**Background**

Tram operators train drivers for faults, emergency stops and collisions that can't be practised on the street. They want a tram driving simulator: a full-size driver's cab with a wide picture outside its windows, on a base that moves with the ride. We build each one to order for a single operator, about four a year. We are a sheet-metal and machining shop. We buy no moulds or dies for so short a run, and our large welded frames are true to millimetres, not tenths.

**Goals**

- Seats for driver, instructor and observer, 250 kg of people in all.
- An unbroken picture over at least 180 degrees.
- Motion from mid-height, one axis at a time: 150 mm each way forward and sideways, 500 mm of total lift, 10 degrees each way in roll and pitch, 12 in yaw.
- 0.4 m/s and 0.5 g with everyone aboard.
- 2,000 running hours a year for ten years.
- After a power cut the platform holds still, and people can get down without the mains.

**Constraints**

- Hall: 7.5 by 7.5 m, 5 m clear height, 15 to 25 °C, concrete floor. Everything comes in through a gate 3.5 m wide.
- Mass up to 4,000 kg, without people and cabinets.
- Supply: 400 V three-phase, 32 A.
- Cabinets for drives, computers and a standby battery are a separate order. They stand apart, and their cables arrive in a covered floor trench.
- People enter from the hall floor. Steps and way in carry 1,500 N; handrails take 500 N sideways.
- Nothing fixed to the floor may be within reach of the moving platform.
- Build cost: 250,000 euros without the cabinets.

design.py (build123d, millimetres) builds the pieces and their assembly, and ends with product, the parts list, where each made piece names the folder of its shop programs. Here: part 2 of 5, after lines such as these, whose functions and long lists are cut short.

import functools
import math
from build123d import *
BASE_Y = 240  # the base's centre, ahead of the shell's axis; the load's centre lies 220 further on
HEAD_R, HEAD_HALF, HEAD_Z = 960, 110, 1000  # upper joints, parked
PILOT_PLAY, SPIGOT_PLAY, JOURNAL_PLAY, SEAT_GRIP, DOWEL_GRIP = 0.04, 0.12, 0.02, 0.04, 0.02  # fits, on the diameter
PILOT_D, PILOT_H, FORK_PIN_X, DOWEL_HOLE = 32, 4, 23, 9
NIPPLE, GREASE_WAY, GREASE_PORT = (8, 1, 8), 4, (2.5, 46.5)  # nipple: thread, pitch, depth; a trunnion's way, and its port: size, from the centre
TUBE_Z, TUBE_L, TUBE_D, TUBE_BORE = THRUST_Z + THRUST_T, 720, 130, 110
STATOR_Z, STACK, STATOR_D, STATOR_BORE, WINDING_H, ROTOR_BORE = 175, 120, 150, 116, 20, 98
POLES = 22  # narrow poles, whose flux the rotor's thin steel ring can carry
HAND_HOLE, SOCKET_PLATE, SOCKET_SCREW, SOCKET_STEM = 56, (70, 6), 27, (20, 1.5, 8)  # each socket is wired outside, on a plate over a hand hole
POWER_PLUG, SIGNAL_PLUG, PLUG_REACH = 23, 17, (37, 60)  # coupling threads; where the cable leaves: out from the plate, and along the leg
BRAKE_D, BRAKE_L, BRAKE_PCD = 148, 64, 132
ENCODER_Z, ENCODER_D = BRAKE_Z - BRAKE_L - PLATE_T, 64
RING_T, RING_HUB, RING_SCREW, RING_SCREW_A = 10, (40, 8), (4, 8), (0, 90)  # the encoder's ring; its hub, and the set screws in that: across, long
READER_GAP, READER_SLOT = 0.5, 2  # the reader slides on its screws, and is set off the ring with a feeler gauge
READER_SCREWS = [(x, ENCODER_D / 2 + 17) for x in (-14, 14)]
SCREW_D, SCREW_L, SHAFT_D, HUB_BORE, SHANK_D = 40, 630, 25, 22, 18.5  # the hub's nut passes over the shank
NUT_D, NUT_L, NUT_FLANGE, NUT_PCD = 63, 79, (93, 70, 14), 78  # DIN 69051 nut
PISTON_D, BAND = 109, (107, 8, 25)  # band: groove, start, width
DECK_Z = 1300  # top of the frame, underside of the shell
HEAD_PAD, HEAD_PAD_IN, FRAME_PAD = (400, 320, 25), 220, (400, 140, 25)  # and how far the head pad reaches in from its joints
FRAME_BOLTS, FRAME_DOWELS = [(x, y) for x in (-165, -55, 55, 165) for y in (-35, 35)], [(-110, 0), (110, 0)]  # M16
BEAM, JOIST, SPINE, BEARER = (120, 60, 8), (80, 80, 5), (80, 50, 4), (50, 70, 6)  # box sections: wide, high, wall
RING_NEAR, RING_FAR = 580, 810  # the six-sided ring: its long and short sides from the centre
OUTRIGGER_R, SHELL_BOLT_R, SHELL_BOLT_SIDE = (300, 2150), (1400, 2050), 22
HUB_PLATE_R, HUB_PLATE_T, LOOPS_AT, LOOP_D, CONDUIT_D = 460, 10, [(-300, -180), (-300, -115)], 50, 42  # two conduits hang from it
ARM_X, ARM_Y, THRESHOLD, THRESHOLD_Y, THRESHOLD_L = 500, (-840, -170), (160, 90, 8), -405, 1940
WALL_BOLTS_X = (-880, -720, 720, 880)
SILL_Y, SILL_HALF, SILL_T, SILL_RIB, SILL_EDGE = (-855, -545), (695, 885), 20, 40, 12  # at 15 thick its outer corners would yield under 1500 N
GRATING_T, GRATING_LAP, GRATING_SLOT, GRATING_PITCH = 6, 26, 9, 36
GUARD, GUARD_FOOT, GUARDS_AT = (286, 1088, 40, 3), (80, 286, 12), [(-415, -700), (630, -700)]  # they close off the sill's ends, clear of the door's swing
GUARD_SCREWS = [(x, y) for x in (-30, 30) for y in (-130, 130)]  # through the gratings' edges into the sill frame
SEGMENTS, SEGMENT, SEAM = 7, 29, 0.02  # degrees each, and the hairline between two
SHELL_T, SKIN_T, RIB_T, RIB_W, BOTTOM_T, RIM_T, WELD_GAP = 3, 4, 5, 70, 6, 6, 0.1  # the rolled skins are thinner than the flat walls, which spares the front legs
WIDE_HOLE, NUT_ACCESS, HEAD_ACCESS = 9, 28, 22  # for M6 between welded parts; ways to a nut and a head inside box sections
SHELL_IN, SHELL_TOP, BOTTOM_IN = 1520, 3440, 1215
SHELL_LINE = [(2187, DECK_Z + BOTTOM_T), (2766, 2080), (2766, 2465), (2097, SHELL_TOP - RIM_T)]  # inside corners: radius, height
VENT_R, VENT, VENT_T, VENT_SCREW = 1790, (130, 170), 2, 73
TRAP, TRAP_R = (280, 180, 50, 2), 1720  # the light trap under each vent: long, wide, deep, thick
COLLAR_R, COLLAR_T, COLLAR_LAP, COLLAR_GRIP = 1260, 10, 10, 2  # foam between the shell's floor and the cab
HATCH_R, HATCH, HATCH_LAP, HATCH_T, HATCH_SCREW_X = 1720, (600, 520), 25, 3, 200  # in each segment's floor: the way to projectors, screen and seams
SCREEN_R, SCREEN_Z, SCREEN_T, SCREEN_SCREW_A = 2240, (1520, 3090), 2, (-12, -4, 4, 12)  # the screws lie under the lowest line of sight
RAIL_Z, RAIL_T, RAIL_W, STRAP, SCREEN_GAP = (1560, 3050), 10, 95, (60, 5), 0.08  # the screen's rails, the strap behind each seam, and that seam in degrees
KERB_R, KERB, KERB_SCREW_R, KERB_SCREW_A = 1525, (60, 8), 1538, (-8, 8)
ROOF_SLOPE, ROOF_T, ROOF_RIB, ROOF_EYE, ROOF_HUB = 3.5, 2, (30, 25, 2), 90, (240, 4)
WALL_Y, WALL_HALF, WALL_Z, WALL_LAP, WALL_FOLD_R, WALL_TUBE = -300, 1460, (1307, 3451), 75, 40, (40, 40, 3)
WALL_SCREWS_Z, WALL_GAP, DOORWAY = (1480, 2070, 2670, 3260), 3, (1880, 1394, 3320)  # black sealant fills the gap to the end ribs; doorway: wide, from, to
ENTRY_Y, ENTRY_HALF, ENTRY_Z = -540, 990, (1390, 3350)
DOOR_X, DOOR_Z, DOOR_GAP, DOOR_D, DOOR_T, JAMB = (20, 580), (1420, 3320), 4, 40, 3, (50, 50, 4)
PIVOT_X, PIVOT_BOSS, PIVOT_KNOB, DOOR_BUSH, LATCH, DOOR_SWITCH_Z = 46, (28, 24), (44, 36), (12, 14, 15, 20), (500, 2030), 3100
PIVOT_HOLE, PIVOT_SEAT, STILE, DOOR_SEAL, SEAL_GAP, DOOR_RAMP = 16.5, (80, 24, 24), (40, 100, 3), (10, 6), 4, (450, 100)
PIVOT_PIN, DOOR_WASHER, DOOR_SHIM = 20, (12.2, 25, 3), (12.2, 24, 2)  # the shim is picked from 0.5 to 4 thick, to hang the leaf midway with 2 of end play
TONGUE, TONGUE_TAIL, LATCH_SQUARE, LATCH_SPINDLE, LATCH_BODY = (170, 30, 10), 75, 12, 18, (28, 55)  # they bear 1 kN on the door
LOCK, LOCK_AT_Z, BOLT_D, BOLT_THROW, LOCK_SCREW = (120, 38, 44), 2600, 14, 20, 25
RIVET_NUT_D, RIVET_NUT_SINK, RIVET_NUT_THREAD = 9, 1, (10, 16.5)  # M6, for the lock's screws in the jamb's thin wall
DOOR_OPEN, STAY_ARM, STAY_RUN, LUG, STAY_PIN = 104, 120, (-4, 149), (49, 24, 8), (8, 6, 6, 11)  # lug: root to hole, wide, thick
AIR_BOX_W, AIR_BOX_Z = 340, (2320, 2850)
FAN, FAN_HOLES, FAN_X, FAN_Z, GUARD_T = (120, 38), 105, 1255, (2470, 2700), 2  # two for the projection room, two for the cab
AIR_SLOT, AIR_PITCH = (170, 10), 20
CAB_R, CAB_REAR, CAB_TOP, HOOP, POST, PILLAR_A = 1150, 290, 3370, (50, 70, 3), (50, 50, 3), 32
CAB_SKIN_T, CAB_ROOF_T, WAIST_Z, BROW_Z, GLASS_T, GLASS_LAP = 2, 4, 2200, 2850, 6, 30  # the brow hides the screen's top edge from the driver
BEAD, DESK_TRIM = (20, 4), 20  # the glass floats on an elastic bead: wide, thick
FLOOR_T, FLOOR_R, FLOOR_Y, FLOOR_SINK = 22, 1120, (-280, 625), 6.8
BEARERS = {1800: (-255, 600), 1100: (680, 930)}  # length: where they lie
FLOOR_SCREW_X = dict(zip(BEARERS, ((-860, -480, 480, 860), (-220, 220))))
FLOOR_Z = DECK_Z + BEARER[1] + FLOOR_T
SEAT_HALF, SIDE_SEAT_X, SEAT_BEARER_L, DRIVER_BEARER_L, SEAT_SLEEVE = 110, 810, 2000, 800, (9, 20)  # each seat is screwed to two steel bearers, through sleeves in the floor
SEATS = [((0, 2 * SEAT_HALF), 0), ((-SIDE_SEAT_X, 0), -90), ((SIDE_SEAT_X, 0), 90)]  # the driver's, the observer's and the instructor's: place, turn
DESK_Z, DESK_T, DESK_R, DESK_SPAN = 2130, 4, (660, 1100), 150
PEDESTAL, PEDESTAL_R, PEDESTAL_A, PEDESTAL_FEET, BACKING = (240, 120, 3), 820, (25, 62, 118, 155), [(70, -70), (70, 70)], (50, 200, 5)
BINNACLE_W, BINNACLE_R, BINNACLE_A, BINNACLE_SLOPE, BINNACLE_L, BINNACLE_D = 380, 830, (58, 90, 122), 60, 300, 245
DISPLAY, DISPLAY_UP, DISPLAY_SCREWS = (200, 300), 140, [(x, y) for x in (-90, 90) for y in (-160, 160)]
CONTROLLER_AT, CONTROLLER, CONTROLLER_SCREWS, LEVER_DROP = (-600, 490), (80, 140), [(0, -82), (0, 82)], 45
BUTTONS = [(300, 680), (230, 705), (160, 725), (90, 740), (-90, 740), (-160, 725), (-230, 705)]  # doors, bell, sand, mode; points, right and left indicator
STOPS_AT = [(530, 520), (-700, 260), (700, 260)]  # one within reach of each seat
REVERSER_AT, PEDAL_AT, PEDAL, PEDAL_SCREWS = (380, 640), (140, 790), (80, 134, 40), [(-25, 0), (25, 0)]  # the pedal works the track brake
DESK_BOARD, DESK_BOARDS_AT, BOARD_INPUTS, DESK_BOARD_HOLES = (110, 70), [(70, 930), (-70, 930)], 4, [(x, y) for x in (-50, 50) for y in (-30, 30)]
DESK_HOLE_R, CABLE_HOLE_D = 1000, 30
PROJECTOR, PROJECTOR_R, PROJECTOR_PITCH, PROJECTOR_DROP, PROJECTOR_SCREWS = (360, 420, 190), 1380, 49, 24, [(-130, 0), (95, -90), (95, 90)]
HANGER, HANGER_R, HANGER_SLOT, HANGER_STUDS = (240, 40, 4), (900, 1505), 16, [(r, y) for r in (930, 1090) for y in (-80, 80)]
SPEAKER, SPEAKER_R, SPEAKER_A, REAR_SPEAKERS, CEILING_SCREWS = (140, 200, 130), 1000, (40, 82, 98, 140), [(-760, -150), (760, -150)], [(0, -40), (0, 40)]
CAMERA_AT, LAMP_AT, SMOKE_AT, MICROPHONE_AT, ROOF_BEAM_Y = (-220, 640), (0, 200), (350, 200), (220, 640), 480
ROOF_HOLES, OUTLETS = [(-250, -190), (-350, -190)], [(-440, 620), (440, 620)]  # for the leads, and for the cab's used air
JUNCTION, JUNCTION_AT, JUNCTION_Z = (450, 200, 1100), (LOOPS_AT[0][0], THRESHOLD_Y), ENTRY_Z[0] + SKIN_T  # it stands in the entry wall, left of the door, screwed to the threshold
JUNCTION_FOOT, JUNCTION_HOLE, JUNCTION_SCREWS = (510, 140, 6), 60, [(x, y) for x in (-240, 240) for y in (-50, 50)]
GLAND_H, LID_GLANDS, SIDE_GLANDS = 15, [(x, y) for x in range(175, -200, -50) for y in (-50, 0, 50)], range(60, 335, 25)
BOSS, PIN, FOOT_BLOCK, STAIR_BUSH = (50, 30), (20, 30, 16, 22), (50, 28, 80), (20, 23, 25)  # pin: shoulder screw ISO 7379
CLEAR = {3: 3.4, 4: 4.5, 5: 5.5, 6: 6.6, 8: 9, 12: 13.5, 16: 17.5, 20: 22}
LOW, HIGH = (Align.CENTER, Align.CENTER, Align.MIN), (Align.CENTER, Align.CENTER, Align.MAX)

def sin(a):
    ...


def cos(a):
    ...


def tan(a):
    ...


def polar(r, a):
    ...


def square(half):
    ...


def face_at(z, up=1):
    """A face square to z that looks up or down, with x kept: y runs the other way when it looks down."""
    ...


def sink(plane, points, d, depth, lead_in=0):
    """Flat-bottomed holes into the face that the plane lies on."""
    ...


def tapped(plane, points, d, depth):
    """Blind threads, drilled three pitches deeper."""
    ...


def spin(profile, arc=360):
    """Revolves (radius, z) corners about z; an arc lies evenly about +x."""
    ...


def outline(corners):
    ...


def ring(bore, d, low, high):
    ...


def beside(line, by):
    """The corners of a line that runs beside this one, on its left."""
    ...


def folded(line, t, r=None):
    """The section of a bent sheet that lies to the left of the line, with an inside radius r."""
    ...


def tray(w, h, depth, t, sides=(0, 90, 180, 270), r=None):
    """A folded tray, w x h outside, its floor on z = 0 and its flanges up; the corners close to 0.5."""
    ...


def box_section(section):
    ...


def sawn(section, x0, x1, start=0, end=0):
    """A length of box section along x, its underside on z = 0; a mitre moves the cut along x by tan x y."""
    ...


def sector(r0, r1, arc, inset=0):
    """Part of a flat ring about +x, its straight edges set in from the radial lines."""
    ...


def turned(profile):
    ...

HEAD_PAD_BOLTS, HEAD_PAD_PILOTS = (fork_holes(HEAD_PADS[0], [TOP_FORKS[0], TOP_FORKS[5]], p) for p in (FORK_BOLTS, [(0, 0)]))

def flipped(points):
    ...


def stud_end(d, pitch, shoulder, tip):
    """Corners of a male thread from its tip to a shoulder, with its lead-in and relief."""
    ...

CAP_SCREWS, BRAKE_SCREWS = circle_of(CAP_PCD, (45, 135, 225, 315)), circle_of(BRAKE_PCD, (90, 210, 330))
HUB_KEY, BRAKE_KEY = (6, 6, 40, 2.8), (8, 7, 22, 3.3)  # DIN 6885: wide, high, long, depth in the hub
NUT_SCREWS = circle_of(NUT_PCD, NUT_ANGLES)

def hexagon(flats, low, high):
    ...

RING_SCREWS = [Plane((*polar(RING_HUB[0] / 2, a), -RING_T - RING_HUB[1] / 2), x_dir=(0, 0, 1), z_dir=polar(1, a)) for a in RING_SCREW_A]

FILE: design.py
NUT_NIPPLE = Plane((NUT_FLANGE[0] / 2, 0, -NUT_FLANGE[2] / 2), z_dir=(1, 0, 0))


def make_ball_nut():
    d, flats, t = NUT_FLANGE
    with BuildPart() as nut:
        Cylinder(d / 2, t, align=HIGH)
        Box(d, flats, t, align=HIGH, mode=Mode.INTERSECT)
        Cylinder(NUT_D / 2 - 0.01, NUT_L, align=LOW)
        sink(face_at(0), NUT_SCREWS, CLEAR[8], t)
        Hole(SCREW_D / 2 + 0.2)
        sink(NUT_NIPPLE, [(0, 0)], NIPPLE[0], NIPPLE[2])
        sink(NUT_NIPPLE, [(0, 0)], GREASE_WAY, d / 2)
    return nut.part


def make_stator():
    out, inner, coil = STATOR_D / 2 - 0.03, STATOR_BORE / 2, STATOR_D / 2 - 4
    end = [(inner + 1.5, 0), (inner + 1.5, 4 - WINDING_H), (inner + 5, -WINDING_H), (coil - 3.5, -WINDING_H), (coil, 4 - WINDING_H), (coil, 0)]
    return turned([(inner, 0), *end, (out, 0), (out, STACK), *[(r, STACK - z) for r, z in end[::-1]], (inner, STACK)])


def make_rotor():
    with BuildPart() as rotor:
        spin(ring(ROTOR_BORE, STATOR_BORE - 1.2, -2, STACK + 2))
        with PolarLocations(STATOR_BORE / 2, POLES):
            Box(9, 2, 3 * STACK, mode=Mode.SUBTRACT)  # between the magnets
    return rotor.part


def make_brake_body():
    """Flange, armature and coil; it hangs under z = 0."""
    with BuildPart() as brake:
        spin(ring(43, BRAKE_D, -BRAKE_L, 0))
        with Locations((0, 0, -9)):
            Cylinder(BRAKE_PCD / 2 - 6, 10.2, align=HIGH, mode=Mode.SUBTRACT)
        sink(face_at(0), BRAKE_SCREWS, 6.4, BRAKE_L)
    return brake.part


def make_brake_disc():
    with BuildPart() as disc:
        spin(ring(SHAFT_D + 0.02, 42, -35, -9.1))
        spin(ring(40, BRAKE_PCD - 14, -19.1, -9.1))
        Box(SHAFT_D / 2 + BRAKE_KEY[3], BRAKE_KEY[0], BRAKE_L, align=(Align.MIN, Align.CENTER, Align.MAX), mode=Mode.SUBTRACT)
    return disc.part


def make_encoder_ring():
    """It slides off for a change of the brake, and the flats under its set screws bring it back to the motor's angle."""
    bore, hub, low = (SHAFT_D + JOURNAL_PLAY) / 2, RING_HUB[0] / 2, -RING_T - RING_HUB[1]
    with BuildPart() as scale_ring:
        spin([(bore, low), (hub, low), (hub, -RING_T), (ENCODER_D / 2, -RING_T), (ENCODER_D / 2, 0), (bore, 0)])
        for hole in RING_SCREWS:
            sink(hole, [(0, 0)], RING_SCREW[0], hub / 2)
    return scale_ring.part


def make_encoder_reader():
    with BuildPart() as reader:
        with Locations((0, ENCODER_D / 2 + READER_GAP, 0)):
            Box(36, 25, 10, align=(Align.CENTER, Align.MIN, Align.MAX))
        with BuildSketch():
            with Locations(*READER_SCREWS):
                SlotCenterToCenter(READER_SLOT, CLEAR[3], rotation=90)
        extrude(amount=-10, mode=Mode.SUBTRACT)
    return reader.part


def make_socket(d):
    """Round socket with a coupling thread d; the cores pass through the bore of its stem."""
    stem, _, deep = SOCKET_STEM
    with BuildPart() as socket:
        hexagon(26, 0, 5)
        spin([(0, -deep), (stem / 2, -deep), (stem / 2, 1), (d / 2, 1), (d / 2, 20), (0, 20)])
        Hole(6)
    return socket.part


def make_plug(d):
    """Angled plug with its coupling nut; its cable leaves along +x."""
    r, (high, long) = d / 2, PLUG_REACH
    with BuildPart() as plug:
        spin([(r, 8), (r + 2.5, 8), (r + 2.5, high + 11), (r - 1.5, high + 15), (0, high + 15), (0, 20), (r, 20)])
        with Locations(Location((0, 0, high), (0, 90, 0))):
            Cylinder(r + 0.5, long, align=LOW)
    return plug.part


def make_threaded_fitting(d, stem, body, high, bore=0):
    """A switch, breather or cable gland: a threaded stem under a hexagon, and a round body."""
    with BuildPart() as fitting:
        spin(ring(0, d, -stem, 0))
        hexagon(d + 5, 0, 4)
        spin(ring(0, body, 4, high))
        if bore:
            Hole(bore / 2)
    return fitting.part


def make_standoff():
    """Hexagon spacer M3 x 8, male and female."""
    with BuildPart() as spacer:
        hexagon(5.5, 0, 8)
        spin(ring(0, 3, -4, 0))
        sink(face_at(8), [(0, 0)], 3, 6)
    return spacer.part


def make_guide_band():
    with BuildPart() as band:
        spin(ring(BAND[0], TUBE_BORE - 0.1, 0.1, BAND[2] - 0.1), 358)
    return band.part


# ================================================================ upper frame
RIB_ANGLES = [90 + SEGMENT * (k - SEGMENTS / 2) for k in range(SEGMENTS + 1)]
MID_ANGLES = [a + SEGMENT / 2 for a in RIB_ANGLES[:-1]]
WING_A = -RIB_ANGLES[0]  # how far the wings sweep back
JOIST_Z = DECK_Z - JOIST[1]
RING_Z, FRAME_PAD_Y = JOIST_Z - BEAM[1], HEAD_R - RING_FAR
RING_INSIDE = (BASE_Y - RING_NEAR + BEAM[0] / 2, BASE_Y + RING_FAR - BEAM[0] / 2)
WING_BEAM_IN = 2 * SHELL_BOLT_SIDE  # the end outriggers lie under the shell, flush with the wings
WING_BOLT_R = (CAB_R - WING_BEAM_IN * sin(WING_A)) / cos(WING_A)


def shifted(points, x=0, y=0):
    return [(p[0] + x, p[1] + y) for p in points]


def spots(places, points):
    """Where the points of each of these places lie in plan."""
    return [tuple((place * Pos(*p)).position)[:2] for place in places for p in points]


def plate(plan, t, holes=None):
    """A flat piece from its outline; holes: diameter -> centres."""
    with BuildPart() as flat:
        extrude(plan, t, dir=(0, 0, 1))
        for d, centres in (holes or {}).items():
            sink(face_at(t), centres, d, t)
    return flat.part


def oblong(w, h, r=0, at=(0, 0)):
    corners = outline(shifted([(-w / 2, -h / 2), (w / 2, -h / 2), (w / 2, h / 2), (-w / 2, h / 2)], *at))
    return corners.fillet_2d(r, corners.vertices()) if r else corners


def disc(d):
    return Face(Wire.make_circle(d / 2))


def make_head_pad():
    w, h, t = HEAD_PAD
    with BuildPart() as pad:
        extrude(oblong(w, h, 25, (0, HEAD_PAD_IN - h / 2)), t)
        sink(face_at(t), HEAD_PAD_BOLTS, CLEAR[12], t)
        sink(face_at(t), shifted(FRAME_BOLTS, y=FRAME_PAD_Y), CLEAR[16], t)
        sink(face_at(t), shifted(FRAME_DOWELS, y=FRAME_PAD_Y), 12 - DOWEL_GRIP, t)
        sink(face_at(0, -1), flipped(HEAD_PAD_PILOTS), PILOT_D, PILOT_H + 1, 0.5)
    return pad.part


def make_frame_pad():
    return plate(oblong(*FRAME_PAD[:2], 10), FRAME_PAD[2], {16: FRAME_BOLTS, 12.5: FRAME_DOWELS})


def ring_side(apothem, other):
    return (2 * other - apothem) / math.sqrt(3)


SHORT_HALF, LONG_HALF = ring_side(RING_FAR, RING_NEAR), ring_side(RING_NEAR, RING_FAR)


def make_short_beam():
    return sawn(BEAM, -SHORT_HALF, SHORT_HALF, 30, -30)


def make_long_beam():
    return sawn(BEAM, -LONG_HALF, LONG_HALF, 30, -30)


def make_spine():
    return sawn(SPINE, *RING_INSIDE)


def make_sill_arm():
    return sawn(JOIST, *ARM_Y)


def make_hub_plate():
    with BuildPart() as hub:
        Cylinder(HUB_PLATE_R, HUB_PLATE_T, align=LOW)
        split(bisect_by=Plane((0, RING_INSIDE[0], 0), z_dir=(0, 1, 0)))
        sink(face_at(HUB_PLATE_T), LOOPS_AT, LOOP_D, HUB_PLATE_T)
    return hub.part


OUTRIGGER_TAPS = [(r, s * SHELL_BOLT_SIDE) for r in SHELL_BOLT_R for s in (-1, 1)]


def outrigger(cab_bolt):
    with BuildPart() as beam:
        add(sawn(JOIST, *OUTRIGGER_R))
        sink(face_at(JOIST[1]), OUTRIGGER_TAPS, 6, JOIST[2])
        sink(face_at(JOIST[1]), [(cab_bolt, 0)], CLEAR[12], JOIST[2])
        sink(face_at(0, -1), [(cab_bolt, 0)], NUT_ACCESS, JOIST[2])
    return beam.part


def make_outrigger():
    return outrigger(CAB_R)


def make_wing_beam():
    return outrigger(WING_BOLT_R)


def tapped_beam(section, length, taps, d):
    with BuildPart() as beam:
        add(sawn(section, -length / 2, length / 2))
        sink(face_at(section[1]), [(x, 0) for x in taps], d, section[2])
    return beam.part


THRESHOLD_SCREWS = [(x, THRESHOLD_Y) for x in WALL_BOLTS_X] + shifted(JUNCTION_SCREWS, *JUNCTION_AT)


def make_threshold():
    with BuildPart() as beam:
        add(sawn(THRESHOLD, -THRESHOLD_L / 2, THRESHOLD_L / 2))
        sink(face_at(THRESHOLD[1]), shifted(THRESHOLD_SCREWS, y=-THRESHOLD_Y), 8, THRESHOLD[2])
        sink(face_at(THRESHOLD[1]), [(JUNCTION_AT[0], 0)], JUNCTION_HOLE, THRESHOLD[1])
    return beam.part


def make_long_bearer():
    return tapped_beam(BEARER, max(BEARERS), FLOOR_SCREW_X[max(BEARERS)], 6)


def make_short_bearer():
    return tapped_beam(BEARER, min(BEARERS), FLOOR_SCREW_X[min(BEARERS)], 6)


SEAT_TAPS = [[x + s * SEAT_HALF for s in (-1, 1)] for (x, _), _ in SEATS]
STOOL_X = (RING_NEAR + (BASE_Y - SEAT_HALF) * sin(30)) / cos(30)  # where the front seat bearer passes over the ring


def make_seat_bearer():
    return tapped_beam(BEARER, SEAT_BEARER_L, sum(SEAT_TAPS, []), 8)


def make_driver_bearer():
    return tapped_beam(BEARER, DRIVER_BEARER_L, SEAT_TAPS[0], 8)


def make_bearer_stool():
    """Stands on the ring, under a side seat."""
    return sawn(BEARER, 0, JOIST[1])


SILL = [(-SILL_HALF[0], SILL_Y[0]), (SILL_HALF[0], SILL_Y[0]), (SILL_HALF[1], SILL_Y[1]), (-SILL_HALF[1], SILL_Y[1])]


def inset(corners, by):
    return beside([corners[-1], *corners, corners[0]], by)[1:-1]


SILL_FIELD = inset(SILL, SILL_EDGE)
MIDDLE_FIELD = [(math.copysign(ARM_X - SILL_RIB / 2, x), y) for x, y in SILL_FIELD]
SIDE_FIELD = [(max(x, ARM_X + SILL_RIB / 2), y) for x, y in SILL_FIELD]
MIDDLE_SCREWS, SIDE_SCREWS = (inset(f, GRATING_LAP / 2) for f in (MIDDLE_FIELD, SIDE_FIELD))
GUARD_TAPS = [shifted(GUARD_SCREWS, *p) for p in GUARDS_AT]  # left, right


def mirrored(points):
    return [(-x, y) for x, y in points[::-1]]


def make_sill_frame():
    with BuildPart() as sill:
        add(plate(outline(SILL), SILL_T, {6: MIDDLE_SCREWS + SIDE_SCREWS + mirrored(SIDE_SCREWS), 8: sum(GUARD_TAPS, [])}))
        for field in (MIDDLE_FIELD, SIDE_FIELD, mirrored(SIDE_FIELD)):
            extrude(outline(inset(field, GRATING_LAP)), SILL_T, mode=Mode.SUBTRACT)
    return sill.part


def slotted_sheet(field, screws, guard_screws):
    (x0, y0), (x1, _), (x2, y1), _ = inset(field, GRATING_LAP + 4)
    count = int((x2 - x0 - 50 * (x2 > x1 + 1)) / GRATING_PITCH)
    first = x0 + (10 if x2 > x1 + 1 else (x1 - x0 - (count - 1) * GRATING_PITCH) / 2)
    with BuildPart() as grating:
        add(plate(outline(field), GRATING_T, {CLEAR[6]: screws, CLEAR[8]: guard_screws}))
        with BuildSketch():
            for x in (first + k * GRATING_PITCH for k in range(count)):
                start = y0 if x + 10 < x1 else y0 + (y1 - y0) * (x + 10 - x1) / (x2 - x1)  # along the slanted edge the slots are shorter
                with Locations((x, (start + y1) / 2)):
                    SlotOverall(y1 - start, GRATING_SLOT, rotation=90)
        extrude(amount=GRATING_T, mode=Mode.SUBTRACT)
    return grating.part


def make_middle_grating():
    return slotted_sheet(MIDDLE_FIELD, MIDDLE_SCREWS, GUARD_TAPS[0])


def make_side_grating():
    """Both ends take the same piece; on the left the guard's four holes stay empty."""
    return slotted_sheet(SIDE_FIELD, SIDE_SCREWS, GUARD_TAPS[1])


def make_guard_foot():
    return plate(oblong(*GUARD_FOOT[:2], 10), GUARD_FOOT[2], {CLEAR[8]: GUARD_SCREWS})


def make_guard():
    """A folded panel, whose smooth face looks to the way in."""
    with BuildPart() as guard:
        add(Plane((-GUARD[2] / 2, 0, GUARD[1] / 2), x_dir=(0, 1, 0), z_dir=(1, 0, 0)) * tray(*GUARD))
    return guard.part


# ================================================================ shell and roof; a segment lies about +x, on the shell's axis
RIB_LINE = [(SHELL_IN, SHELL_LINE[0][1]), *SHELL_LINE, (SHELL_IN, SHELL_LINE[-1][1])]
RIB_MIDDLE = beside(RIB_LINE, RIB_W / 2)
SEAM_BOLTS = [tuple(p + f * (q - p) for p, q in zip(RIB_MIDDLE[k], RIB_MIDDLE[k + 1])) for k, f in ((0, 0.35), (1, 0.12), (1, 0.62), (2, 0.5), (3, 0.3), (3, 0.85), (4, 0.65))]
RIB_FACES = [Rot(0, 0, -SEGMENT / 2) * Pos(0, RIB_T, 0) * Rot(90, 0, 0), Rot(0, 0, SEGMENT / 2) * Rot(90, 0, 0)]
BOTTOM_BOLTS = spots([Rot(0, 0, -SEGMENT / 2)], [(r, SHELL_BOLT_SIDE) for r in SHELL_BOLT_R])
BOTTOM_BOLTS += flipped(BOTTOM_BOLTS)
KERB_SCREWS = [polar(KERB_SCREW_R, a) for a in KERB_SCREW_A]
VENT_SCREWS = [(0, -VENT_SCREW), (0, VENT_SCREW)]
HATCH_SCREWS = [(x, s * (HATCH[1] + HATCH_LAP) / 2) for x in (-HATCH_SCREW_X, HATCH_SCREW_X) for s in (-1, 1)]
WALL_BEND_R = -WALL_Y / sin(WING_A)
WALL_SCREWS = [(SHELL_IN + 30, z) for z in WALL_SCREWS_Z]


def make_rib():
    return plate(outline(RIB_LINE + beside(RIB_LINE, RIB_W)[::-1]), RIB_T, {CLEAR[8]: SEAM_BOLTS})


def skin_line(band):
    """The inside of one of the three bands, a weld's gap off the ribs."""
    return beside(SHELL_LINE[band:band + 2], -WELD_GAP)


def band_skin(band):
    with BuildPart() as skin:
        spin(skin_line(band) + beside(skin_line(band), -SHELL_T)[::-1], SEGMENT - SEAM)
    return skin.part


def make_lower_skin():
    return band_skin(0)


def make_band_skin():
    return band_skin(1)


def make_upper_skin():
    return band_skin(2)


def make_bottom_plate():
    with BuildPart() as bottom:
        add(plate(sector(BOTTOM_IN, SHELL_LINE[0][0], SEGMENT, 0.2), BOTTOM_T, {WIDE_HOLE: BOTTOM_BOLTS, 6: shifted(HATCH_SCREWS, HATCH_R)}))
        extrude(oblong(*HATCH, 40, (HATCH_R, 0)), BOTTOM_T, mode=Mode.SUBTRACT)
    return bottom.part


def make_hatch_cover():
    return plate(oblong(*(size + 2 * HATCH_LAP for size in HATCH), 40 + HATCH_LAP), HATCH_T, {CLEAR[6]: HATCH_SCREWS})


def make_rim_plate():
    with BuildPart() as rim:
        add(plate(sector(SHELL_IN, SHELL_LINE[-1][0], SEGMENT, 0.2), RIM_T, {6: KERB_SCREWS, 5: shifted(VENT_SCREWS, VENT_R)}))
        extrude(oblong(VENT[0] - 20, VENT[1] - 50, 8, (VENT_R, 0)), RIM_T, mode=Mode.SUBTRACT)
    return rim.part


def make_vent():
    with BuildPart() as vent:
        add(plate(oblong(*VENT, 8), VENT_T, {CLEAR[5]: VENT_SCREWS}))
        with BuildSketch():
            with GridLocations(0, 16, 1, 7):
                SlotOverall(VENT[0] - 30, 7)
        extrude(amount=VENT_T, mode=Mode.SUBTRACT)
    return vent.part


def make_light_trap():
    """Hangs under a vent, and is open only toward the cab's roof: the air gets out, and the hall's light doesn't reach the screen."""
    return tray(*TRAP, (0, 90, 270))


SCREEN_BACK = SCREEN_R + SCREEN_T


def screen_holes(r, z):
    return [Plane((*polar(r, a), z + RAIL_T / 2), z_dir=polar(-1, a)) for a in SCREEN_SCREW_A]


def make_upper_rail():
    """Each end is notched for a seam's strap."""
    with BuildPart() as rail:
        extrude(sector(SCREEN_BACK, SCREEN_BACK + RAIL_W, SEGMENT, RIB_T), RAIL_T)
        with PolarLocations(SCREEN_BACK, 2, -SEGMENT / 2, SEGMENT, endpoint=True):
            Box(2 * STRAP[1], STRAP[0] + 6, RAIL_T, align=LOW, mode=Mode.SUBTRACT)
    return rail.part


def make_screen_rail():
    with BuildPart() as rail:
        add(make_upper_rail())
        for hole in screen_holes(SCREEN_BACK - 0.1, 0):
            tapped(hole, [(0, 0)], 5, 12)
    return rail.part


def make_screen_panel():
    """Stands on four screws, and is bonded all round to rails and straps. The seams are then filled and sanded, and the screen is sprayed as one."""
    with BuildPart() as screen:
        spin(ring(2 * SCREEN_R, 2 * SCREEN_BACK, *SCREEN_Z), SEGMENT - SCREEN_GAP)
        for hole in screen_holes(SCREEN_R - 1, RAIL_Z[0]):
            sink(hole, [(0, 0)], CLEAR[5], SCREEN_T + 2)
    return screen.part


def make_seam_strap():
    return plate(oblong(STRAP[1], STRAP[0]), width(SCREEN_Z))


def make_screen_filler():
    return plate(oblong(SCREEN_T, SCREEN_R * sin(SCREEN_GAP)), width(SCREEN_Z))


def make_wing():
    edge = beside(RIB_LINE, -SHELL_T)
    edge = [(r, DECK_Z if k < 2 else SHELL_TOP if k > 3 else z) for k, (r, z) in enumerate(edge)]
    return plate(outline(edge), SKIN_T, {CLEAR[8]: SEAM_BOLTS + WALL_SCREWS})


KERB_HOLES = spots([Rot(0, 0, a - 90) for a in MID_ANGLES], KERB_SCREWS)
ROOF_APEX = SHELL_TOP + KERB[1] + SHELL_IN * tan(ROOF_SLOPE)
RIDGE_SLOPE = math.degrees(math.atan(tan(ROOF_SLOPE) * cos(SEGMENT / 2)))
AFT_SLOPE = math.degrees(math.atan(tan(RIDGE_SLOPE) / sin(WING_A)))
AFT_L = -WALL_Y / cos(AFT_SLOPE)


def make_kerb():
    return plate(sector(KERB_R - KERB[0] / 2, KERB_R + KERB[0] / 2, SEGMENTS * SEGMENT), KERB[1], {WIDE_HOLE: KERB_HOLES})


def make_roof_panel():
    arc = 2 * math.degrees(math.atan(tan(SEGMENT / 2) * cos(ROOF_SLOPE)))
    return plate(sector(ROOF_EYE - 30, SHELL_IN / cos(ROOF_SLOPE), arc, 0.05), ROOF_T)


def make_aft_roof_panel():
    half = -WALL_Y / tan(WING_A) - 0.3
    return plate(outline([(12, -half * 12 / AFT_L), (AFT_L, -half), (AFT_L, half), (12, half * 12 / AFT_L)]), ROOF_T)


ROOF_RIB_X, AFT_RIB_X = (ROOF_EYE, SHELL_IN), (ROOF_EYE / 2, round(AFT_L))


def make_roof_rib():
    return sawn(ROOF_RIB, *ROOF_RIB_X)


def make_aft_roof_rib():
    return sawn(ROOF_RIB, *AFT_RIB_X)


def make_roof_hub():
    return plate(disc(ROOF_HUB[0]), ROOF_HUB[1])


# ================================================================ rear wall and door, drawn upright as they stand
def aft(y, x=0, z=0):
    """A face at y that looks aft, with x and z as its two axes."""
    return Plane((x, y, z), x_dir=(1, 0, 0), z_dir=(0, -1, 0))


def middle(span):
    return (span[0] + span[1]) / 2


def width(span):
    return span[1] - span[0]


WINGS = [Rot(0, 0, -WING_A) * Rot(90, 0, 0), Rot(0, 0, 180 + WING_A) * Pos(0, SKIN_T, 0) * Rot(90, 0, 0)]
WING_OUTSIDES = [Plane(WINGS[0]).offset(SKIN_T).location, WINGS[1]]
FANS = [(FAN_X, z) for z in FAN_Z]
FAN_SCREWS = [(x + dx, z + dz) for x, z in FANS for dx, dz in square(FAN_HOLES / 2)]
CAB_FANS = [Plane((ENTRY_HALF - SKIN_T, middle((WALL_Y, ENTRY_Y)), z), x_dir=(0, 0, 1), z_dir=(-1, 0, 0)) for z in FAN_Z]
PIVOT_Y = ENTRY_Y + DOOR_D / 2
LEAF_X, LEAF_Z = ((a + DOOR_GAP, b - DOOR_GAP) for a, b in (DOOR_X, DOOR_Z))
JAMB_L = width(ENTRY_Z) - 2 * SKIN_T
STILE_X, STILE_Y, STILE_Z = LEAF_X[1] - DOOR_T, ENTRY_Y + DOOR_T + STILE[0], (LEAF_Z[0] + 7, LEAF_Z[1] - 7)  # its outer side, its inner face, its ends
JAMB_X, JAMB_Y = DOOR_X[1] - 10, STILE_Y + SEAL_GAP
LOCK_AT, LATCH_HOLE, BOLT_HOLE = (DOOR_X[1] + 4, STILE_Y - STILE[0] / 2, LOCK_AT_Z), LATCH_BODY[0] + 0.5, BOLT_D + 2
STAY_Z = LEAF_Z[1] - DOOR_T - LUG[2]  # under the lugs
STAY_EYES = [(JAMB_X - JAMB[1] / 2 - LUG[0], JAMB_Y + JAMB[0] / 2), (PIVOT_X + STAY_ARM, ENTRY_Y + 2 * DOOR_T + LUG[0])]
STAY_L = math.dist(*STAY_EYES)
DOOR_SWITCH_SCREWS, SWITCH_GAP = [(0, -25), (0, 25)], 4  # the switch closes within 10 of its magnet

def make_dark_wall():
    """Its two edges are folded to lie behind the wings, between the arms of the end ribs."""
    half = [polar(WALL_BEND_R, -WING_A), polar(WALL_BEND_R + WALL_LAP, -WING_A)]
    with BuildPart() as wall:
        extrude(Pos(0, 0, WALL_Z[0]) * folded(mirrored(half) + half, SKIN_T, WALL_FOLD_R), width(WALL_Z), dir=(0, 0, 1))
        with BuildSketch(aft(0)):
            with Locations(*[(s * (WALL_HALF + 100), SHELL_TOP - WALL_GAP + 100) for s in (-1, 1)]):
                RectangleRounded(200, 200, 5)  # room for the kerb
            with Locations((0, middle(DOORWAY[1:]))):
                RectangleRounded(DOORWAY[0], width(DOORWAY[1:]), 20)
            with Locations(*FANS):
                Circle(FAN[0] / 2 - 2)
            with Locations(*FAN_SCREWS):
                Circle(2)
        extrude(amount=-2 * WALL_Y, mode=Mode.SUBTRACT)
        for wing in WING_OUTSIDES:
            for z in (SHELL_LINE[0][1], SHELL_LINE[-1][1]):
                extrude(wing * oblong(200, 2 * (RIB_W + WALL_GAP), 5, (SHELL_IN - WALL_GAP + 100, z)), 10, both=True, mode=Mode.SUBTRACT)
            with Locations(*[wing * Pos(*p) for p in WALL_SCREWS]):
                Cylinder(CLEAR[8] / 2, 20, mode=Mode.SUBTRACT)
    return wall.part


def upright_tray(x, z, depth, t, sides=(0, 90, 180, 270)):
    """A tray over these spans, its face flush with the entry wall and its flanges running forward."""
    return Plane((middle(x), ENTRY_Y, middle(z)), x_dir=(-1, 0, 0), z_dir=(0, 1, 0)) * tray(width(x), width(z), depth, t, sides)


def make_entry_wall():
    with BuildPart() as wall:
        add(upright_tray((-ENTRY_HALF, ENTRY_HALF), ENTRY_Z, WALL_Y - ENTRY_Y, SKIN_T))
        extrude(aft(ENTRY_Y) * oblong(width(DOOR_X), width(DOOR_Z), 5, (middle(DOOR_X), middle(DOOR_Z))), -SKIN_T, mode=Mode.SUBTRACT)
        sink(face_at(JUNCTION_Z), THRESHOLD_SCREWS, CLEAR[8], SKIN_T)
        sink(face_at(JUNCTION_Z), [JUNCTION_AT], JUNCTION_HOLE, SKIN_T)
        for z in (ENTRY_Z[0] + SKIN_T, ENTRY_Z[1]):
            sink(face_at(z), [(PIVOT_X, PIVOT_Y)], PIVOT_HOLE, SKIN_T)
        for seat in CAB_FANS:
            sink(seat, [(0, 0)], FAN[0] - 4, SKIN_T)
            sink(seat, square(FAN_HOLES / 2), 4, SKIN_T)
    return wall.part


def air_slots(plane, count):
    with BuildSketch(mode=Mode.PRIVATE) as slots:
        with GridLocations(AIR_PITCH, 0, count, 1):
            SlotOverall(*AIR_SLOT, rotation=90)
    return plane * slots.sketch


def make_air_box():
    """Open toward the entry wall."""
    y = middle((WALL_Y, ENTRY_Y))
    with BuildPart() as box:
        add(upright_tray((ENTRY_HALF, ENTRY_HALF + AIR_BOX_W), AIR_BOX_Z, WALL_Y - ENTRY_Y, DOOR_T, (90, 180, 270)))
        extrude(air_slots(Plane((ENTRY_HALF + AIR_BOX_W / 2, y, AIR_BOX_Z[0])), 14), DOOR_T, mode=Mode.SUBTRACT)
        extrude(air_slots(Plane((ENTRY_HALF + AIR_BOX_W, y, middle(AIR_BOX_Z)), x_dir=(0, 0, 1), z_dir=(-1, 0, 0)), 23), DOOR_T, mode=Mode.SUBTRACT)
    return box.part


def make_door():
    with BuildPart() as door:
        add(upright_tray(LEAF_X, LEAF_Z, DOOR_D, DOOR_T))
        sink(aft(ENTRY_Y), [LATCH], LATCH_HOLE, DOOR_T)
        sink(Plane((LEAF_X[1], *LOCK_AT[1:]), z_dir=(1, 0, 0)), [(0, 0)], BOLT_HOLE, DOOR_T)
        for z in (LEAF_Z[0] + DOOR_T, LEAF_Z[1]):
            sink(face_at(z), [(PIVOT_X, PIVOT_Y)], DOOR_BUSH[1] + 0.5, DOOR_T)
    return door.part


STILE_LATCH, STILE_BOLT = (LATCH[1] - STILE_Z[0], STILE_X - LATCH[0]), (LOCK_AT_Z - STILE_Z[0], 0)


def make_door_stile():
    """Stiffens the door's free edge; it holds the latch in two walls, and takes the lock's bolt."""
    with BuildPart() as stile:
        add(sawn(STILE, 0, width(STILE_Z)))
        sink(aft(-STILE[0] / 2), [STILE_LATCH], LATCH_HOLE, STILE[0])
        sink(face_at(0, -1), [STILE_BOLT], BOLT_HOLE, STILE[2])
    return stile.part


SILL_STEP = DOOR_Z[0] - ENTRY_Z[0] - SKIN_T
RAMP = [(SKIN_T, 0), (DOOR_RAMP[1], 0), (DOOR_RAMP[1], 2), (2 * SKIN_T, SILL_STEP), (0, SILL_STEP), (0, SKIN_T)]


def make_door_ramp():
    """Leads from the floor up to the doorway's lower edge, so that no foot catches on it."""
    with BuildPart() as ramp:
        extrude(Plane.YZ * outline(RAMP), DOOR_RAMP[0], dir=(1, 0, 0))
    return ramp.part


def make_stay_lug():
    reach, wide, t = LUG
    with BuildPart() as lug:
        with BuildSketch():
            Rectangle(reach, wide, align=(Align.MIN, Align.CENTER))
            Circle(wide / 2)
        extrude(amount=t)
        sink(face_at(t), [(0, 0)], STAY_PIN[2], t)
    return lug.part


HEADER_X = (60 - WALL_HALF, WALL_HALF - 60)
JAMB_TAPS = [(DOOR_SWITCH_Z - ENTRY_Z[0] - SKIN_T + y, 0) for _, y in DOOR_SWITCH_SCREWS]
LOCK_NUTS = [(LOCK_AT_Z - ENTRY_Z[0] - SKIN_T + s * LOCK_SCREW, 0) for s in (-1, 1)]


def make_header():
    return sawn(WALL_TUBE, *HEADER_X)


def make_hinge_jamb():
    return sawn(JAMB, 0, JAMB_L)


def make_latch_jamb():
    with BuildPart() as jamb:
        add(sawn(JAMB, 0, JAMB_L))
        sink(face_at(JAMB[1]), JAMB_TAPS, 4, JAMB[2])
        sink(face_at(0, -1), LOCK_NUTS, RIVET_NUT_D, JAMB[2], RIVET_NUT_SINK)
    return jamb.part


def boss_profile(bore, d, long):
    return [(bore / 2, 0), (d / 2, 0), (d / 2, long - 0.5), (d / 2 - 0.5, long), (bore / 2, long)]


DOOR_BOSS, STAIR_BOSS = boss_profile(DOOR_BUSH[1], *PIVOT_BOSS), boss_profile(PIN[2], *BOSS)


def make_wall_boss():
    return plate(oblong(*PIVOT_SEAT[:2]), PIVOT_SEAT[2], {16: [(0, 0)]})


def make_door_boss():
    return turned(DOOR_BOSS)


PIVOT_L = SKIN_T + PIVOT_SEAT[2] - 1  # the thread ends inside the boss, which carries the leaf on a washer
PIVOT_TIP = -PIVOT_L - PIVOT_PIN
PIVOT = [(0, PIVOT_TIP), (DOOR_BUSH[0] / 2 - 1, PIVOT_TIP), (DOOR_BUSH[0] / 2 - 0.03, PIVOT_TIP + 1), (DOOR_BUSH[0] / 2 - 0.03, -PIVOT_L), *stud_end(16, 1.5, 0, -PIVOT_L),
         (PIVOT_KNOB[0] / 2, 0), (PIVOT_KNOB[0] / 2, PIVOT_KNOB[1] - 8), (PIVOT_KNOB[0] / 2 - 8, PIVOT_KNOB[1]), (0, PIVOT_KNOB[1])]
PIVOT_KEY = (10, 8)


def make_door_pivot():
    with BuildPart() as pin:
        spin(PIVOT)
        with BuildSketch(face_at(PIVOT_KNOB[1])):
            RegularPolygon(PIVOT_KEY[0] / 2, 6, major_radius=False)
        extrude(amount=-PIVOT_KEY[1], mode=Mode.SUBTRACT)
        sink(face_at(PIVOT_KNOB[1]), [(0, 0)], PIVOT_KEY[0], PIVOT_KEY[1] + 3)
    return pin.part


# ================================================================ cab
CAB_BOLTS = [(CAB_R, WING_BEAM_IN * cos(WING_A) - WING_BOLT_R * sin(WING_A)), *[polar(CAB_R, a) for a in RIB_ANGLES[1:4]]]
CAB_BOLTS += mirrored(CAB_BOLTS)
CAB_IN, CAB_OUT = CAB_R - HOOP[0] / 2, CAB_R + HOOP[0] / 2
POST_L = CAB_TOP - DECK_Z - 2 * HOOP[1]
ROOF_BEAM_ENDS = [math.sqrt(CAB_IN ** 2 - (ROOF_BEAM_Y + s * POST[0] / 2) ** 2) for s in (-1, 1)]
ROOF_BEAM_MITRE = math.degrees(math.atan(width(ROOF_BEAM_ENDS) / POST[0]))
SEAT_PLACES = [Pos(*at, FLOOR_Z) * Rot(0, 0, turn) for at, turn in SEATS]
PEDESTALS = [Rot(0, 0, a) * Pos(PEDESTAL_R, 0, FLOOR_Z) for a in PEDESTAL_A]
BINNACLES = [Rot(0, 0, a) * Pos(BINNACLE_R, 0, DESK_Z + DESK_T) for a in BINNACLE_A]
DISPLAY_FACE = Rot(0, -BINNACLE_SLOPE, 0) * Pos(DISPLAY_UP, 0, DESK_T)
HANGERS = [Rot(0, 0, 90 + PROJECTOR_PITCH * (k - 1.5)) * Pos(0, 0, CAB_TOP + CAB_ROOF_T) for k in range(4)]
PROJECTORS = [hanger * Pos(PROJECTOR_R, 0, -PROJECTOR_DROP) * Rot(180, 0, 0) for hanger in HANGERS]
ADJUSTERS = shifted(PROJECTOR_SCREWS, PROJECTOR_R)
HANGER_TAPS = spots(HANGERS, HANGER_STUDS)  # screws stand up through them as studs
SPEAKERS = [Rot(0, 0, a) * Pos(SPEAKER_R, 0, CAB_TOP) for a in SPEAKER_A] + [Pos(*p, CAB_TOP) * Rot(0, 0, -90) for p in REAR_SPEAKERS]
CEILING = SPEAKERS + [Pos(*p, CAB_TOP) for p in (MICROPHONE_AT, CAMERA_AT, LAMP_AT, SMOKE_AT)]
FLOOR_SCREWS = {length: [(x, y) for y in ys for x in FLOOR_SCREW_X[length]] for length, ys in BEARERS.items()}
SEAT_BOLTS, FLOOR_BOLTS = spots(SEAT_PLACES, square(SEAT_HALF)), spots(PEDESTALS, PEDESTAL_FEET)
REAR_FLOOR_HOLES = {SEAT_SLEEVE[1] + 1: SEAT_BOLTS, CLEAR[8]: [p for p in FLOOR_BOLTS if p[1] < FLOOR_Y[1]]}
FRONT_FLOOR_HOLES = {CLEAR[8]: [p for p in FLOOR_BOLTS if p[1] > FLOOR_Y[1]], CLEAR[6]: shifted(PEDAL_SCREWS, *PEDAL_AT)}
BOARD_TAPS, DESK_HOLES = [p for at in DESK_BOARDS_AT for p in shifted(DESK_BOARD_HOLES, *at)], [*BUTTONS, REVERSER_AT, *STOPS_AT]
REAR_POST = (CAB_R - 0.5, POST[0] - CAB_REAR - 20)


def cab_hoop(bolts):
    with BuildPart() as hoop:
        section = Plane((CAB_R, 0, HOOP[1] / 2), x_dir=(1, 0, 0), z_dir=(0, -1, 0)) * box_section(HOOP)
        revolve(section, Axis.Z, 180)
        for side in (0, -2 * CAB_R):
            extrude(Pos(side, 0, 0) * section, CAB_REAR, dir=(0, -1, 0))
        if bolts:
            sink(face_at(HOOP[1]), bolts, HEAD_ACCESS, HOOP[2] + 1)
            sink(face_at(HOOP[2]), bolts, CLEAR[12], HOOP[2])
    return hoop.part


def make_foot_hoop():
    return cab_hoop(CAB_BOLTS)


def make_top_hoop():
    return cab_hoop([])


def make_cab_post():
    return sawn(POST, 0, POST_L)


def make_rear_roof_beam():
    return sawn(POST, -CAB_IN, CAB_IN)


def make_front_roof_beam():
    return sawn(POST, -middle(ROOF_BEAM_ENDS), middle(ROOF_BEAM_ENDS), -ROOF_BEAM_MITRE, ROOF_BEAM_MITRE)


def cab_side(r, t, high, arc, rear=CAB_REAR):
    """A straight part and a curved one, as high above z = 0 as below."""
    with BuildPart() as side:
        section = Plane.XZ * outline(ring(2 * r, 2 * (r + t), -high / 2, high / 2))
        revolve(section, Axis.Z, arc)
        if rear:
            extrude(section, rear, dir=(0, -1, 0))
    return side.part


SKIN_Z, BROW, CAB_SKIN_R, CAB_SKIN_ARC = (DECK_Z + 10, WAIST_Z), (BROW_Z, CAB_TOP), CAB_OUT + WELD_GAP, 90 - SEAM


def make_cab_skin():
    return cab_side(CAB_SKIN_R, CAB_SKIN_T, width(SKIN_Z), CAB_SKIN_ARC)


def make_cab_brow():
    return cab_side(CAB_SKIN_R, CAB_SKIN_T, width(BROW), CAB_SKIN_ARC)


def cab_plan(r, y0, y1):
    """The part of the cab's outline between two y."""
    with BuildSketch(mode=Mode.PRIVATE) as plan:
        Circle(r)
        Rectangle(2 * r, r, align=(Align.CENTER, Align.MAX))
        with Locations((0, (y0 + y1) / 2)):
            Rectangle(3 * r, y1 - y0, mode=Mode.INTERSECT)
    return plan.sketch


def make_cab_collar():
    """Half of a foam ring that lies on the shell's floor and presses on the cab's skin; its tail closes the corner at the rear wall."""
    rear = WALL_Y + SKIN_T
    edge = [(x, COLLAR_LAP / cos(WING_A) - x * tan(WING_A)) for x in (WALL_HALF, CAB_R)]
    with BuildPart() as collar:
        with BuildSketch():
            add(cab_plan(COLLAR_R, rear, 2 * CAB_R))
            Polygon((CAB_R, rear), (WALL_HALF, rear), *edge, align=None)
            add(cab_plan(CAB_SKIN_R + CAB_SKIN_T - COLLAR_GRIP, 2 * rear, 2 * CAB_R), mode=Mode.SUBTRACT)
            split(bisect_by=Plane.YZ)
        extrude(amount=COLLAR_T / 2, both=True)
    return collar.part


def make_cab_roof():
    holes = {CLEAR[5]: spots(CEILING, CEILING_SCREWS), 8: HANGER_TAPS, 12: spots(CEILING, [(0, 0)]), 2 * CABLE_HOLE_D: ROOF_HOLES}
    with BuildPart() as roof:
        add(plate(cab_plan(CAB_OUT, -CAB_REAR, 2 * CAB_R), CAB_ROOF_T, holes))
        for outlet in OUTLETS:
            extrude(air_slots(Plane((*outlet, 0)), 12), CAB_ROOF_T, mode=Mode.SUBTRACT)
    return roof.part


def make_projector_hanger():
    """A channel that reaches out over the cab's side."""
    wide, high, t = HANGER
    with BuildPart() as hanger:
        with Locations((middle(HANGER_R), 0)):
            add(tray(width(HANGER_R), wide, high, t, (90, 270)))
        sink(face_at(t), HANGER_STUDS, 11, t)
        with BuildSketch():
            with Locations(*ADJUSTERS):
                SlotCenterToCenter(HANGER_SLOT, CLEAR[8], rotation=90)
        extrude(amount=t, mode=Mode.SUBTRACT)
    return hanger.part


def floor_panel(front):
    screws = FLOOR_SCREWS[min(BEARERS) if front else max(BEARERS)]
    with BuildPart() as floor:
        add(plate(cab_plan(FLOOR_R, *((FLOOR_Y[1] + 1, 2 * FLOOR_R) if front else FLOOR_Y)), FLOOR_T, FRONT_FLOOR_HOLES if front else REAR_FLOOR_HOLES))
        with Locations(*[(*p, FLOOR_T) for p in screws]):
            CounterSinkHole(CLEAR[6] / 2, FLOOR_SINK, counter_sink_angle=90)
    return floor.part


def make_rear_floor():
    return floor_panel(False)


def make_front_floor():
    return floor_panel(True)


def make_desk():
    holes = {22.5: DESK_HOLES, 3: BOARD_TAPS, 4: shifted(CONTROLLER_SCREWS, *CONTROLLER_AT),
             CABLE_HOLE_D: [polar(DESK_HOLE_R, a) for a in BINNACLE_A]}
    with BuildPart() as desk:
        plan = Rot(0, 0, 90) * sector(*DESK_R, DESK_SPAN)
        add(plate(plan.fillet_2d(30, plan.vertices()), DESK_T, holes))
        extrude(oblong(CONTROLLER[0] + 2, CONTROLLER[1] + 2, 3, CONTROLLER_AT), DESK_T, mode=Mode.SUBTRACT)
    return desk.part


def make_pedestal():
    w, depth, t = PEDESTAL
    with BuildPart() as pedestal:
        add(Plane((0, 0, (DESK_Z - FLOOR_Z) / 2), x_dir=(0, 1, 0), z_dir=(1, 0, 0)) * tray(w, DESK_Z - FLOOR_Z, depth, t))
        sink(face_at(t), PEDESTAL_FEET, CLEAR[8], t)
    return pedestal.part


def make_backing_plate():
    """Spreads the pull of a pedestal's two nuts on the plywood."""
    return plate(oblong(*BACKING[:2], 5, (PEDESTAL_FEET[0][0], 0)), BACKING[2], {CLEAR[8]: PEDESTAL_FEET})


def make_binnacle():
    crest = polar(BINNACLE_L, BINNACLE_SLOPE)
    with BuildPart() as hood:
        extrude(Plane.XZ * folded([(0, 0), crest, (BINNACLE_D, 0)], DESK_T), BINNACLE_W / 2, both=True)
        extrude(DISPLAY_FACE * oblong(DISPLAY[0] + 2, DISPLAY[1] + 2, 3), -DESK_T - 1, mode=Mode.SUBTRACT)
        sink(Plane(DISPLAY_FACE), DISPLAY_SCREWS, 4, DESK_T + 1)
    return hood.part


# ---------------------------------------------------------------- bought units of the cab
def rounded_box(size, r, at=(0, 0, 0), turn=(0, 0, 0), align=LOW):
    solid = Solid.make_box(*size, Plane([-s / 2 for s in size[:2]] + [0 if align == LOW else -size[2]]))
    add(Location(at, turn) * solid.fillet(r, solid.edges()))


def make_seat():
    """Foot, column, suspension, cushion, back, head rest, arm rests and lap belt; it faces +y."""
    with BuildPart() as seat:
        extrude(oblong(2 * SEAT_HALF + 50, 2 * SEAT_HALF + 50, 20), 10)
        sink(face_at(10), square(SEAT_HALF), CLEAR[8], 10)
        Cylinder(60, 250, align=LOW)
        rounded_box((190, 190, 150), 15, (0, 0, 240))
        rounded_box((470, 470, 110), 45, (0, 20, 380))
        rounded_box((450, 100, 640), 45, (0, -165, 440), (7, 0, 0))
        rounded_box((260, 90, 230), 40, (0, -236, 1040), (3, 0, 0))
        for side in (-1, 1):
            rounded_box((50, 340, 45), 15, (side * 205, -20, 650))
        extrude(Plane.XZ.offset(40) * folded([(-190, 470), (-150, 560), (150, 560), (190, 470)], 2, 40), 48, dir=(0, 1, 0))
        rounded_box((70, 56, 18), 5, (0, -16, 553))
    return seat.part


def make_panel_unit(body, depth, bezel, screws, d):
    """A unit that drops into a cut-out and is screwed down by its bezel."""
    with BuildPart() as unit:
        extrude(oblong(*body, 3), -depth)
        add(plate(oblong(*bezel, 8), 5, {CLEAR[d]: screws}))
    return unit.part


def make_controller_case():
    with BuildPart() as case:
        add(make_panel_unit(CONTROLLER, 100, (CONTROLLER[0] + 20, CONTROLLER[1] + 46), CONTROLLER_SCREWS, 4))
        with Locations((0, 0, 5)):
            Box(20.4, 2 * ((LEVER_DROP + 5) * tan(30) + 6 / cos(30)), 75, align=HIGH, mode=Mode.SUBTRACT)  # the slot's ends stop the lever
        with Locations(Location((0, 0, -LEVER_DROP), (0, 90, 0))):
            Cylinder(5.05, 50, mode=Mode.SUBTRACT)
    return case.part


def make_controller_lever():
    with BuildPart() as lever:
        Cylinder(18, 20, rotation=(0, 90, 0))
        Cylinder(5, 48, rotation=(0, 90, 0))
        spin([(0, 0), (6, 0), (6, 120), (14, 130), (20, 190), (14, 200), (0, 200)])
    return lever.part


def make_button(head, high):
    """A 22 mm panel button: bezel or mushroom, and its threaded neck."""
    return turned([(0, -20), (11, -20), (11, 0), (15, 0), (15, high - 12), (head / 2, high - 10), (head / 2, high - 3), (head / 2 - 4, high), (0, high)])


def make_reverser():
    """A 22 mm key switch: ahead, off, astern."""
    with BuildPart() as switch:
        spin([(0, -20), (11, -20), (11, 0), (15, 0), (15, 9), (0, 9)])
        rounded_box((3, 22, 34), 1, (0, 0, 8))
    return switch.part


def make_pedal():
    wide, long, high = PEDAL
    with BuildPart() as pedal:
        extrude(Plane.YZ * outline([(-long / 2, 0), (long / 2, 0), (long / 2, high), (long / 4, high), (-long / 2, high / 2)]), wide / 2, both=True)
        sink(face_at(0, -1), PEDAL_SCREWS, 6, 12)
    return pedal.part


def make_desk_trim():
    """Pads the desk's edge toward the driver."""
    r, lip = DESK_R[0], (DESK_TRIM - DESK_T) / 2
    with BuildPart() as trim:
        section = oblong(DESK_TRIM + 6, DESK_TRIM, lip, (r, DESK_T / 2)) - oblong(DESK_TRIM, DESK_T + 0.1, at=(r + DESK_TRIM / 2 - 0.05, DESK_T / 2))
        revolve(Rot(0, 0, 93 - DESK_SPAN / 2) * (Plane.XZ * section), Axis.Z, DESK_SPAN - 6)
    return trim.part


def make_contact_block():
    with BuildPart() as block:
        Cylinder(15, 18, align=HIGH)
        sink(face_at(0), [(0, 0)], 22, 18)
        with Locations((0, 0, -18)):
            Box(30, 40, 32, align=HIGH)
    return block.part


def make_projector():
    """On its feet. The mirror's window stands on the end away from the screen, and throws back over the case, toward +x."""
    long, wide, high = PROJECTOR
    with BuildPart() as projector:
        rounded_box(PROJECTOR, 20, (0, 0, 10))
        with Locations(*PROJECTOR_SCREWS):
            Cylinder(15, 12, align=LOW)
        extrude(Plane.XZ * outline(shifted([(10, 0), (20, 50), (60, 50), (110, 0)], -long / 2, high)), wide / 4, both=True)
        sink(face_at(0, -1), flipped(PROJECTOR_SCREWS), 8, 26)
    return projector.part


def make_ceiling_unit(kind):
    """Hangs under z = 0 by two M5 screws."""
    with BuildPart() as unit:
        if kind == "speaker":
            rounded_box(SPEAKER, 10, align=HIGH)
            sink(Plane((-SPEAKER[0] / 2, 0, -SPEAKER[2] / 2), z_dir=(-1, 0, 0)), [(0, 0)], 100, 5)
        elif kind == "lamp":
            rounded_box((300, 120, 45), 12, align=HIGH)
        elif kind == "microphone":
            rounded_box((60, 110, 24), 8, align=HIGH)
        else:
            spin([(0, -45), (45, -45), (58, -25), (58, 0), (0, 0)])
            if kind == "camera":
                with Locations((0, 0, -45)):
                    Sphere(38)
        sink(face_at(0), CEILING_SCREWS, 5, 12)
    return unit.part


def make_junction_box():
    """A floor cabinet; its cover faces the cab, and the supply enters from below."""
    wide, deep, high = JUNCTION
    with BuildPart() as box:
        add(plate(oblong(*JUNCTION_FOOT[:2], 10), JUNCTION_FOOT[2], {CLEAR[8]: JUNCTION_SCREWS}))
        extrude(oblong(wide, deep, 10), high)
        extrude(aft(deep / 2) * oblong(wide - 40, high - 40, 8, (0, high / 2)), 3, dir=(0, 1, 0))
        with Locations(*[Pos(*p, high) for p in LID_GLANDS], *[Location((-wide / 2, 0, z), (0, -90, 0)) for z in SIDE_GLANDS]):
            Cylinder(10, GLAND_H, align=LOW)
    return box.part


def make_fan():
    size, deep = FAN
    with BuildPart() as fan:
        add(plate(oblong(size, size, 6), deep, {CLEAR[4]: square(FAN_HOLES / 2), size - 5: [(0, 0)]}))
        Cylinder(24, deep - 2, align=LOW)
        with PolarLocations(0, 2):
            Box(size - 2, 5, 3, align=LOW, rotation=(0, 0, 45))
            Box(size - 2, 5, 3, align=LOW, rotation=(0, 0, -45))
        with Locations((0, 0, deep / 2 + 1)):
            with PolarLocations(38, 7):
                Box(32, 26, 1.5, rotation=(40, 0, 0))
    return fan.part


def make_fan_guard():
    with BuildPart() as guard:
        with BuildSketch():
            for d in range(FAN[0], 20, -16):
                Circle(d / 2)
                Circle(d / 2 - 2, mode=Mode.SUBTRACT)
            for a in (45, -45):
                SlotCenterToCenter(FAN_HOLES * math.sqrt(2), 9, rotation=a)
        extrude(amount=GUARD_T)
        sink(face_at(GUARD_T), square(FAN_HOLES / 2), CLEAR[4], GUARD_T)
    return guard.part


def make_latch_housing():
    """The door's skin and stile lie under z = 0, clamped by the housing's nut."""
    (d, long), r = LATCH_BODY, LATCH_SPINDLE / 2
    return turned([(r, -long), (d / 2, -long), (d / 2, 0), (20, 0), (20, 4), (r, 4)])


def make_latch_nut():
    with BuildPart() as nut:
        hexagon(36, 0, 6)
        Hole(LATCH_BODY[0] / 2)
    return nut.part


LATCH_REACH = JAMB_Y + JAMB[0] - ENTRY_Y


def make_latch_knob():
    r, collar = LATCH_SPINDLE / 2 - 0.05, -LATCH_BODY[1] - 0.1
    with BuildPart() as knob:
        spin([(0, -LATCH_REACH), (r, -LATCH_REACH), (r, collar - 3), (12, collar - 3), (12, collar), (r, collar), (r, 4.1), (12, 4.1), (12, 25), (24, 32), (24, 44), (18, 50), (0, 50)])
        extrude(Pos(0, 0, -LATCH_REACH) * oblong(LATCH_SQUARE, LATCH_SQUARE), 0.2 - TONGUE[2])
        sink(face_at(-LATCH_REACH - TONGUE[2], -1), [(0, 0)], 8, 24)
    return knob.part


def make_latch_tongue():
    """Its ramp draws the door in by 2 against the seal; its tail is the inside handle."""
    with BuildPart() as tongue:
        extrude(oblong(*TONGUE[:2], 12, (TONGUE[0] / 2 - TONGUE_TAIL, 0)), TONGUE[2] - 2)
        extrude(tongue.faces().sort_by(Axis.Z)[-1], 2, taper=65)
        extrude(oblong(LATCH_SQUARE + 0.05, LATCH_SQUARE + 0.05), TONGUE[2], mode=Mode.SUBTRACT)
    return tongue.part


LOCK_FOOT = Plane((JAMB_X + JAMB[1] / 2 + 6 - LOCK_AT[0], JAMB_Y + JAMB[0] / 2 - LOCK_AT[1], 0), x_dir=(0, 0, 1), z_dir=(1, 0, 0))
LOCK_SCREWS, BOLT_L = [(-LOCK_SCREW, 0), (LOCK_SCREW, 0)], 55


def make_door_lock():
    """Its bolt leaves along -x; the knob on its side frees it from within."""
    with BuildPart() as lock:
        Box(*LOCK, align=(Align.MIN, Align.CENTER, Align.CENTER))
        extrude(LOCK_FOOT * oblong(2 * LOCK_SCREW + 24, 60, 4, (0, 12)), -6)
        sink(LOCK_FOOT, LOCK_SCREWS, CLEAR[6], 6)
        with Locations(Location((LOCK[0] - 30, LOCK[1] / 2, 0), (-90, 0, 0))):
            Cylinder(14, 14, align=LOW)
        add(Rot(0, 90, 0) * turned(bolt_profile(0.05, BOLT_THROW)), mode=Mode.SUBTRACT)
    return lock.part


def bolt_profile(play, throw=0):
    """The bolt with its collar, or the room that they run in."""
    r, end = BOLT_D / 2 + play, BOLT_L - 3 + play
    return [(0, -3), (r - 2, -3), (r, -1), (r, end - 5 - throw - 2 * play), (r + 3, end - 5 - throw - 2 * play), (r + 3, end), (0, end)]


def make_lock_bolt():
    return turned(bolt_profile(0))


def stay_eye(way):
    """A flat end with its hole on the origin; the stay runs this way along x."""
    with BuildSketch(mode=Mode.PRIVATE) as plan:
        with Locations((10 * way, 0)):
            SlotOverall(36, 16)
        Circle(STAY_PIN[0] / 2 + 0.05, mode=Mode.SUBTRACT)
    extrude(plan.sketch, STAY_PIN[1] / 2 - 0.1, both=True)
